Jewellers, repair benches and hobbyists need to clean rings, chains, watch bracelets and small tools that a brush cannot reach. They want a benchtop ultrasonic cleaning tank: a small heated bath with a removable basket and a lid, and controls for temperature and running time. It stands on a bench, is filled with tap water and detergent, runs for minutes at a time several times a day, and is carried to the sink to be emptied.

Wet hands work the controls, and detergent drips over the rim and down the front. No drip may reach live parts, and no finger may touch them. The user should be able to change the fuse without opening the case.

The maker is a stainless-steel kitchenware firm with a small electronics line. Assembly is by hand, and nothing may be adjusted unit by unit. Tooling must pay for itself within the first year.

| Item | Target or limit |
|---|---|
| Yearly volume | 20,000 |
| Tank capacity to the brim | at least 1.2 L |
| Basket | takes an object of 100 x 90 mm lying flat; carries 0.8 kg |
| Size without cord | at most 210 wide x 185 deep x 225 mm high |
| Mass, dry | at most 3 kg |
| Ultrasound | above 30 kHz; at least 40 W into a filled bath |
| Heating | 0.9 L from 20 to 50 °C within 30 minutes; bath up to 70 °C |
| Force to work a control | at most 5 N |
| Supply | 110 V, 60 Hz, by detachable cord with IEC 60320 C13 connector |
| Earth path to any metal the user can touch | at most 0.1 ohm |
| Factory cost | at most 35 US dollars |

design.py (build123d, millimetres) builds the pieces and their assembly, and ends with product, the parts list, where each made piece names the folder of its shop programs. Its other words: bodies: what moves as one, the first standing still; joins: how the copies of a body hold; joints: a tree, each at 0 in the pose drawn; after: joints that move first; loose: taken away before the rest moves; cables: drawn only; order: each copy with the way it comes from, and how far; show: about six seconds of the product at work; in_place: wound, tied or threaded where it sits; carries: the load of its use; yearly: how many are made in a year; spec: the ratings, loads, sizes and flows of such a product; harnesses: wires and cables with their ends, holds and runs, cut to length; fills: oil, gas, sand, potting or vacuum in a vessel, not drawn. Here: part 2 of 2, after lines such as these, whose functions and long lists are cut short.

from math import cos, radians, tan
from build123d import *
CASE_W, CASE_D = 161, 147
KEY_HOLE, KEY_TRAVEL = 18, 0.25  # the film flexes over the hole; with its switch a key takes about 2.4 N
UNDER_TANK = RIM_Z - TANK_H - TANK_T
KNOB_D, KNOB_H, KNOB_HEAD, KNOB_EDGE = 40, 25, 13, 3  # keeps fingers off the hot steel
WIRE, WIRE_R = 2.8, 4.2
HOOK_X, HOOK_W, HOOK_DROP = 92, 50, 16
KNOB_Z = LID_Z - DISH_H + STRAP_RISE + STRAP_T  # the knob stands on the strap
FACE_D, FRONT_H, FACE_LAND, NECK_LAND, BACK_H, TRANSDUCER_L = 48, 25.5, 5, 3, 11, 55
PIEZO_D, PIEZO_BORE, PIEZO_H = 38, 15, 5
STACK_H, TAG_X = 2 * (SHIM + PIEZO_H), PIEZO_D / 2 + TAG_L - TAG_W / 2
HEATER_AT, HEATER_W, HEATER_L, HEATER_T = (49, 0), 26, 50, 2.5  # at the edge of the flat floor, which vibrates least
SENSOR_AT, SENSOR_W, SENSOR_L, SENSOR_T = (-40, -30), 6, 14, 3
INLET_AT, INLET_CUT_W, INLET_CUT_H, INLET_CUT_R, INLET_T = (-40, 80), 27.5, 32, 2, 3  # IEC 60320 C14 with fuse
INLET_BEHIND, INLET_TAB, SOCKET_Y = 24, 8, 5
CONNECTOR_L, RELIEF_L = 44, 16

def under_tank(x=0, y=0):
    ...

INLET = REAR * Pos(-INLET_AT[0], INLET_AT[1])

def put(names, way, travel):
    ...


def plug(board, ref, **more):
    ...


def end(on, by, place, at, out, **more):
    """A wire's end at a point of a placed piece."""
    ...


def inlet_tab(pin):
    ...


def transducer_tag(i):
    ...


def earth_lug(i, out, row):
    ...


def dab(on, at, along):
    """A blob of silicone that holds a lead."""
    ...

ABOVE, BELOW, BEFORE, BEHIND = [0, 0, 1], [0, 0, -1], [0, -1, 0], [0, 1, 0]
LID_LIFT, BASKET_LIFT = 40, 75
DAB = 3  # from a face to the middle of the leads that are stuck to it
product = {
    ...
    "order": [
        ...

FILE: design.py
        put("Cord connector-1", BEHIND, 25),
    ],
    "harnesses": [
        {"name": "Cord",  # detachable and 1.8 m long, with a NEMA 5-15 plug; only its first stretch is laid
         "ends": {"inlet": end("Mains inlet-1", "C13", INLET, (0, SOCKET_Y, INLET_T + CONNECTOR_L), BEHIND, drawn="Cord connector-1"),
                  "wall": {"by": "open", "at": [INLET_AT[0] / 2, 240, 4], "out": BEFORE}},
         "runs": [["inlet", 160, "wall"]],
         "cables": [{"kind": "black mains cord SVT 3 x AWG18", "d": 6.4, "from": "inlet", "to": "wall", "amps": 1.6}]},
        # The leads to the base are long enough for it to be swung open square about its left edge
        {"name": "Earth", "after": "Earth washer-2",
         "ends": {"inlet": inlet_tab(2), "case": earth_lug(0, ABOVE, BEFORE), "tank": earth_lug(1, [0.6, 0.8, 0], BELOW), "base": earth_lug(2, [-0.35, 0.94, 0], ABOVE)},
         "holds": {"dab": dab("Housing-1", [DAB - CASE_W / 2, 45, 52], BEFORE)},
         "runs": [["inlet", 100, "case"], ["case", 125, "tank"], ["case", 125, [-40, 62, 52], "dab", 125, [-70, 10, 65], "base"]],
         "wires": [["PE", f"{start}.1", f"{stop}.1", "AWG18 green-yellow"] for start, stop in (("inlet", "case"), ("case", "tank"), ("case", "base"))]},
        {"name": "Sensor", "after": "@bath",
         "ends": {"probe": end("Thermistor-1", "lead", under_tank(*SENSOR_AT), (0, SENSOR_L / 2, SENSOR_T / 2), BEFORE, row=[1, 0, 0], pitch=1.5), "board": plug("Control", "J2")},
         "runs": [["probe", 85, "board"]],
         "wires": [["NTC", "probe.1", "board.1", "AWG26 black"], ["GND", "probe.2", "board.2", "AWG26 black"]]},
        {"name": "Mains", "after": "@bath",
         "ends": {"live": inlet_tab(0), "neutral": inlet_tab(1), "board": plug("Power", "J1")},
         "runs": [["live", 150, "board"], ["neutral", 150, "board"]],
         "wires": [["L", "live.1", "board.1", "AWG18 black", 1.6], ["N", "neutral.1", "board.2", "AWG18 white", 1.6]]},
        {"name": "Heater", "after": "@bath",
         "ends": {"pad": end("Heater-1", "lead", under_tank(*HEATER_AT), (0, -HEATER_L / 2, HEATER_T / 2), BEHIND, row=[1, 0, 0], pitch=3), "board": plug("Power", "J2", keyed="red housing")},
         "holds": {"floor": dab("Tank-1", [30, 45, UNDER_TANK - DAB], [-1, 0, 0]), "wall": dab("Rear panel-1", [-10, CASE_D / 2 - DAB, 75], BELOW)},
         "runs": [["pad", 35, "floor", 80, "wall", 145, [-10, 20, 60], "board"]],
         "wires": [["N", "pad.1", "board.1", "AWG20 silicone white", 0.9], ["L_HEAT", "pad.2", "board.2", "AWG20 silicone brown", 0.9]]},
        {"name": "Transducer", "after": "@bath",  # held on the back mass, and long enough wherever the tags stop
         "ends": {"return": transducer_tag(0), "live": transducer_tag(1), "board": plug("Power", "J3")},
         "holds": {"mass": dab("Transducer-1", [0, -PIEZO_D / 2 - DAB, UNDER_TANK - FRONT_H - STACK_H - BACK_H + 2], BELOW),
                   "wall": dab("Housing-1", [DAB + 1 - CASE_W / 2, -38, 62], BELOW)},
         "runs": [["live", 22, "mass"], ["return", 25, "mass"], {"via": ["mass", 125, [-35, -20, 75], "wall", 150, [-50, -10, 55], [-20, -35, 65], "board"], "cover": "sleeve"}],
         "wires": [["US_LIVE", "live.1", "board.4", "AWG20 silicone 600 V red", 0.5], ["US_RETURN", "return.1", "board.1", "AWG20 silicone 600 V black", 0.5]]},
        {"name": "Panel", "after": "@bath",
         "ends": {"control": plug("Control", "J1"), "power": plug("Power", "J4")},
         "runs": [["control", 150, "power"]],
         "wires": [[net, f"control.{pin}", f"power.{pin}", f"AWG26 {colour}", amps]
                   for pin, (net, colour, amps) in enumerate([("+5V", "red", 0.2), ("GND", "black", 0.2), ("HEAT", "yellow", 0.005), ("SONIC", "blue", 0.005)], 1)]},
    ],
    "show": [
        {"move": {"lid": LID_LIFT}, "seconds": 0.7}, {"move": {"basket": BASKET_LIFT}, "seconds": 1}, {"move": {"basket": 0}, "seconds": 1}, {"move": {"lid": 0}, "seconds": 0.7},
        *[{"move": {name: depth}, "seconds": 0.2} for name in ("warmer", "heat", "longer", "ultrasound") for depth in (KEY_TRAVEL, 0)],
        {"light": True, "seconds": 1.5},
    ],
    "carries": [{"on": ["Basket tray-1"], "newtons": 10}],
    "fills": [{"in": "Tank-1", "of": "water", "litres": 0.95}],
    "spec": {"volts": 110, "watts": 170, "hot": {"Heater-1": 120}, "size": [2 * HOOK_X + WIRE, None, KNOB_Z + KNOB_H], "grams": 2425, "mates": [["Mains inlet-1", "IEC 60320 C14"]]},
}
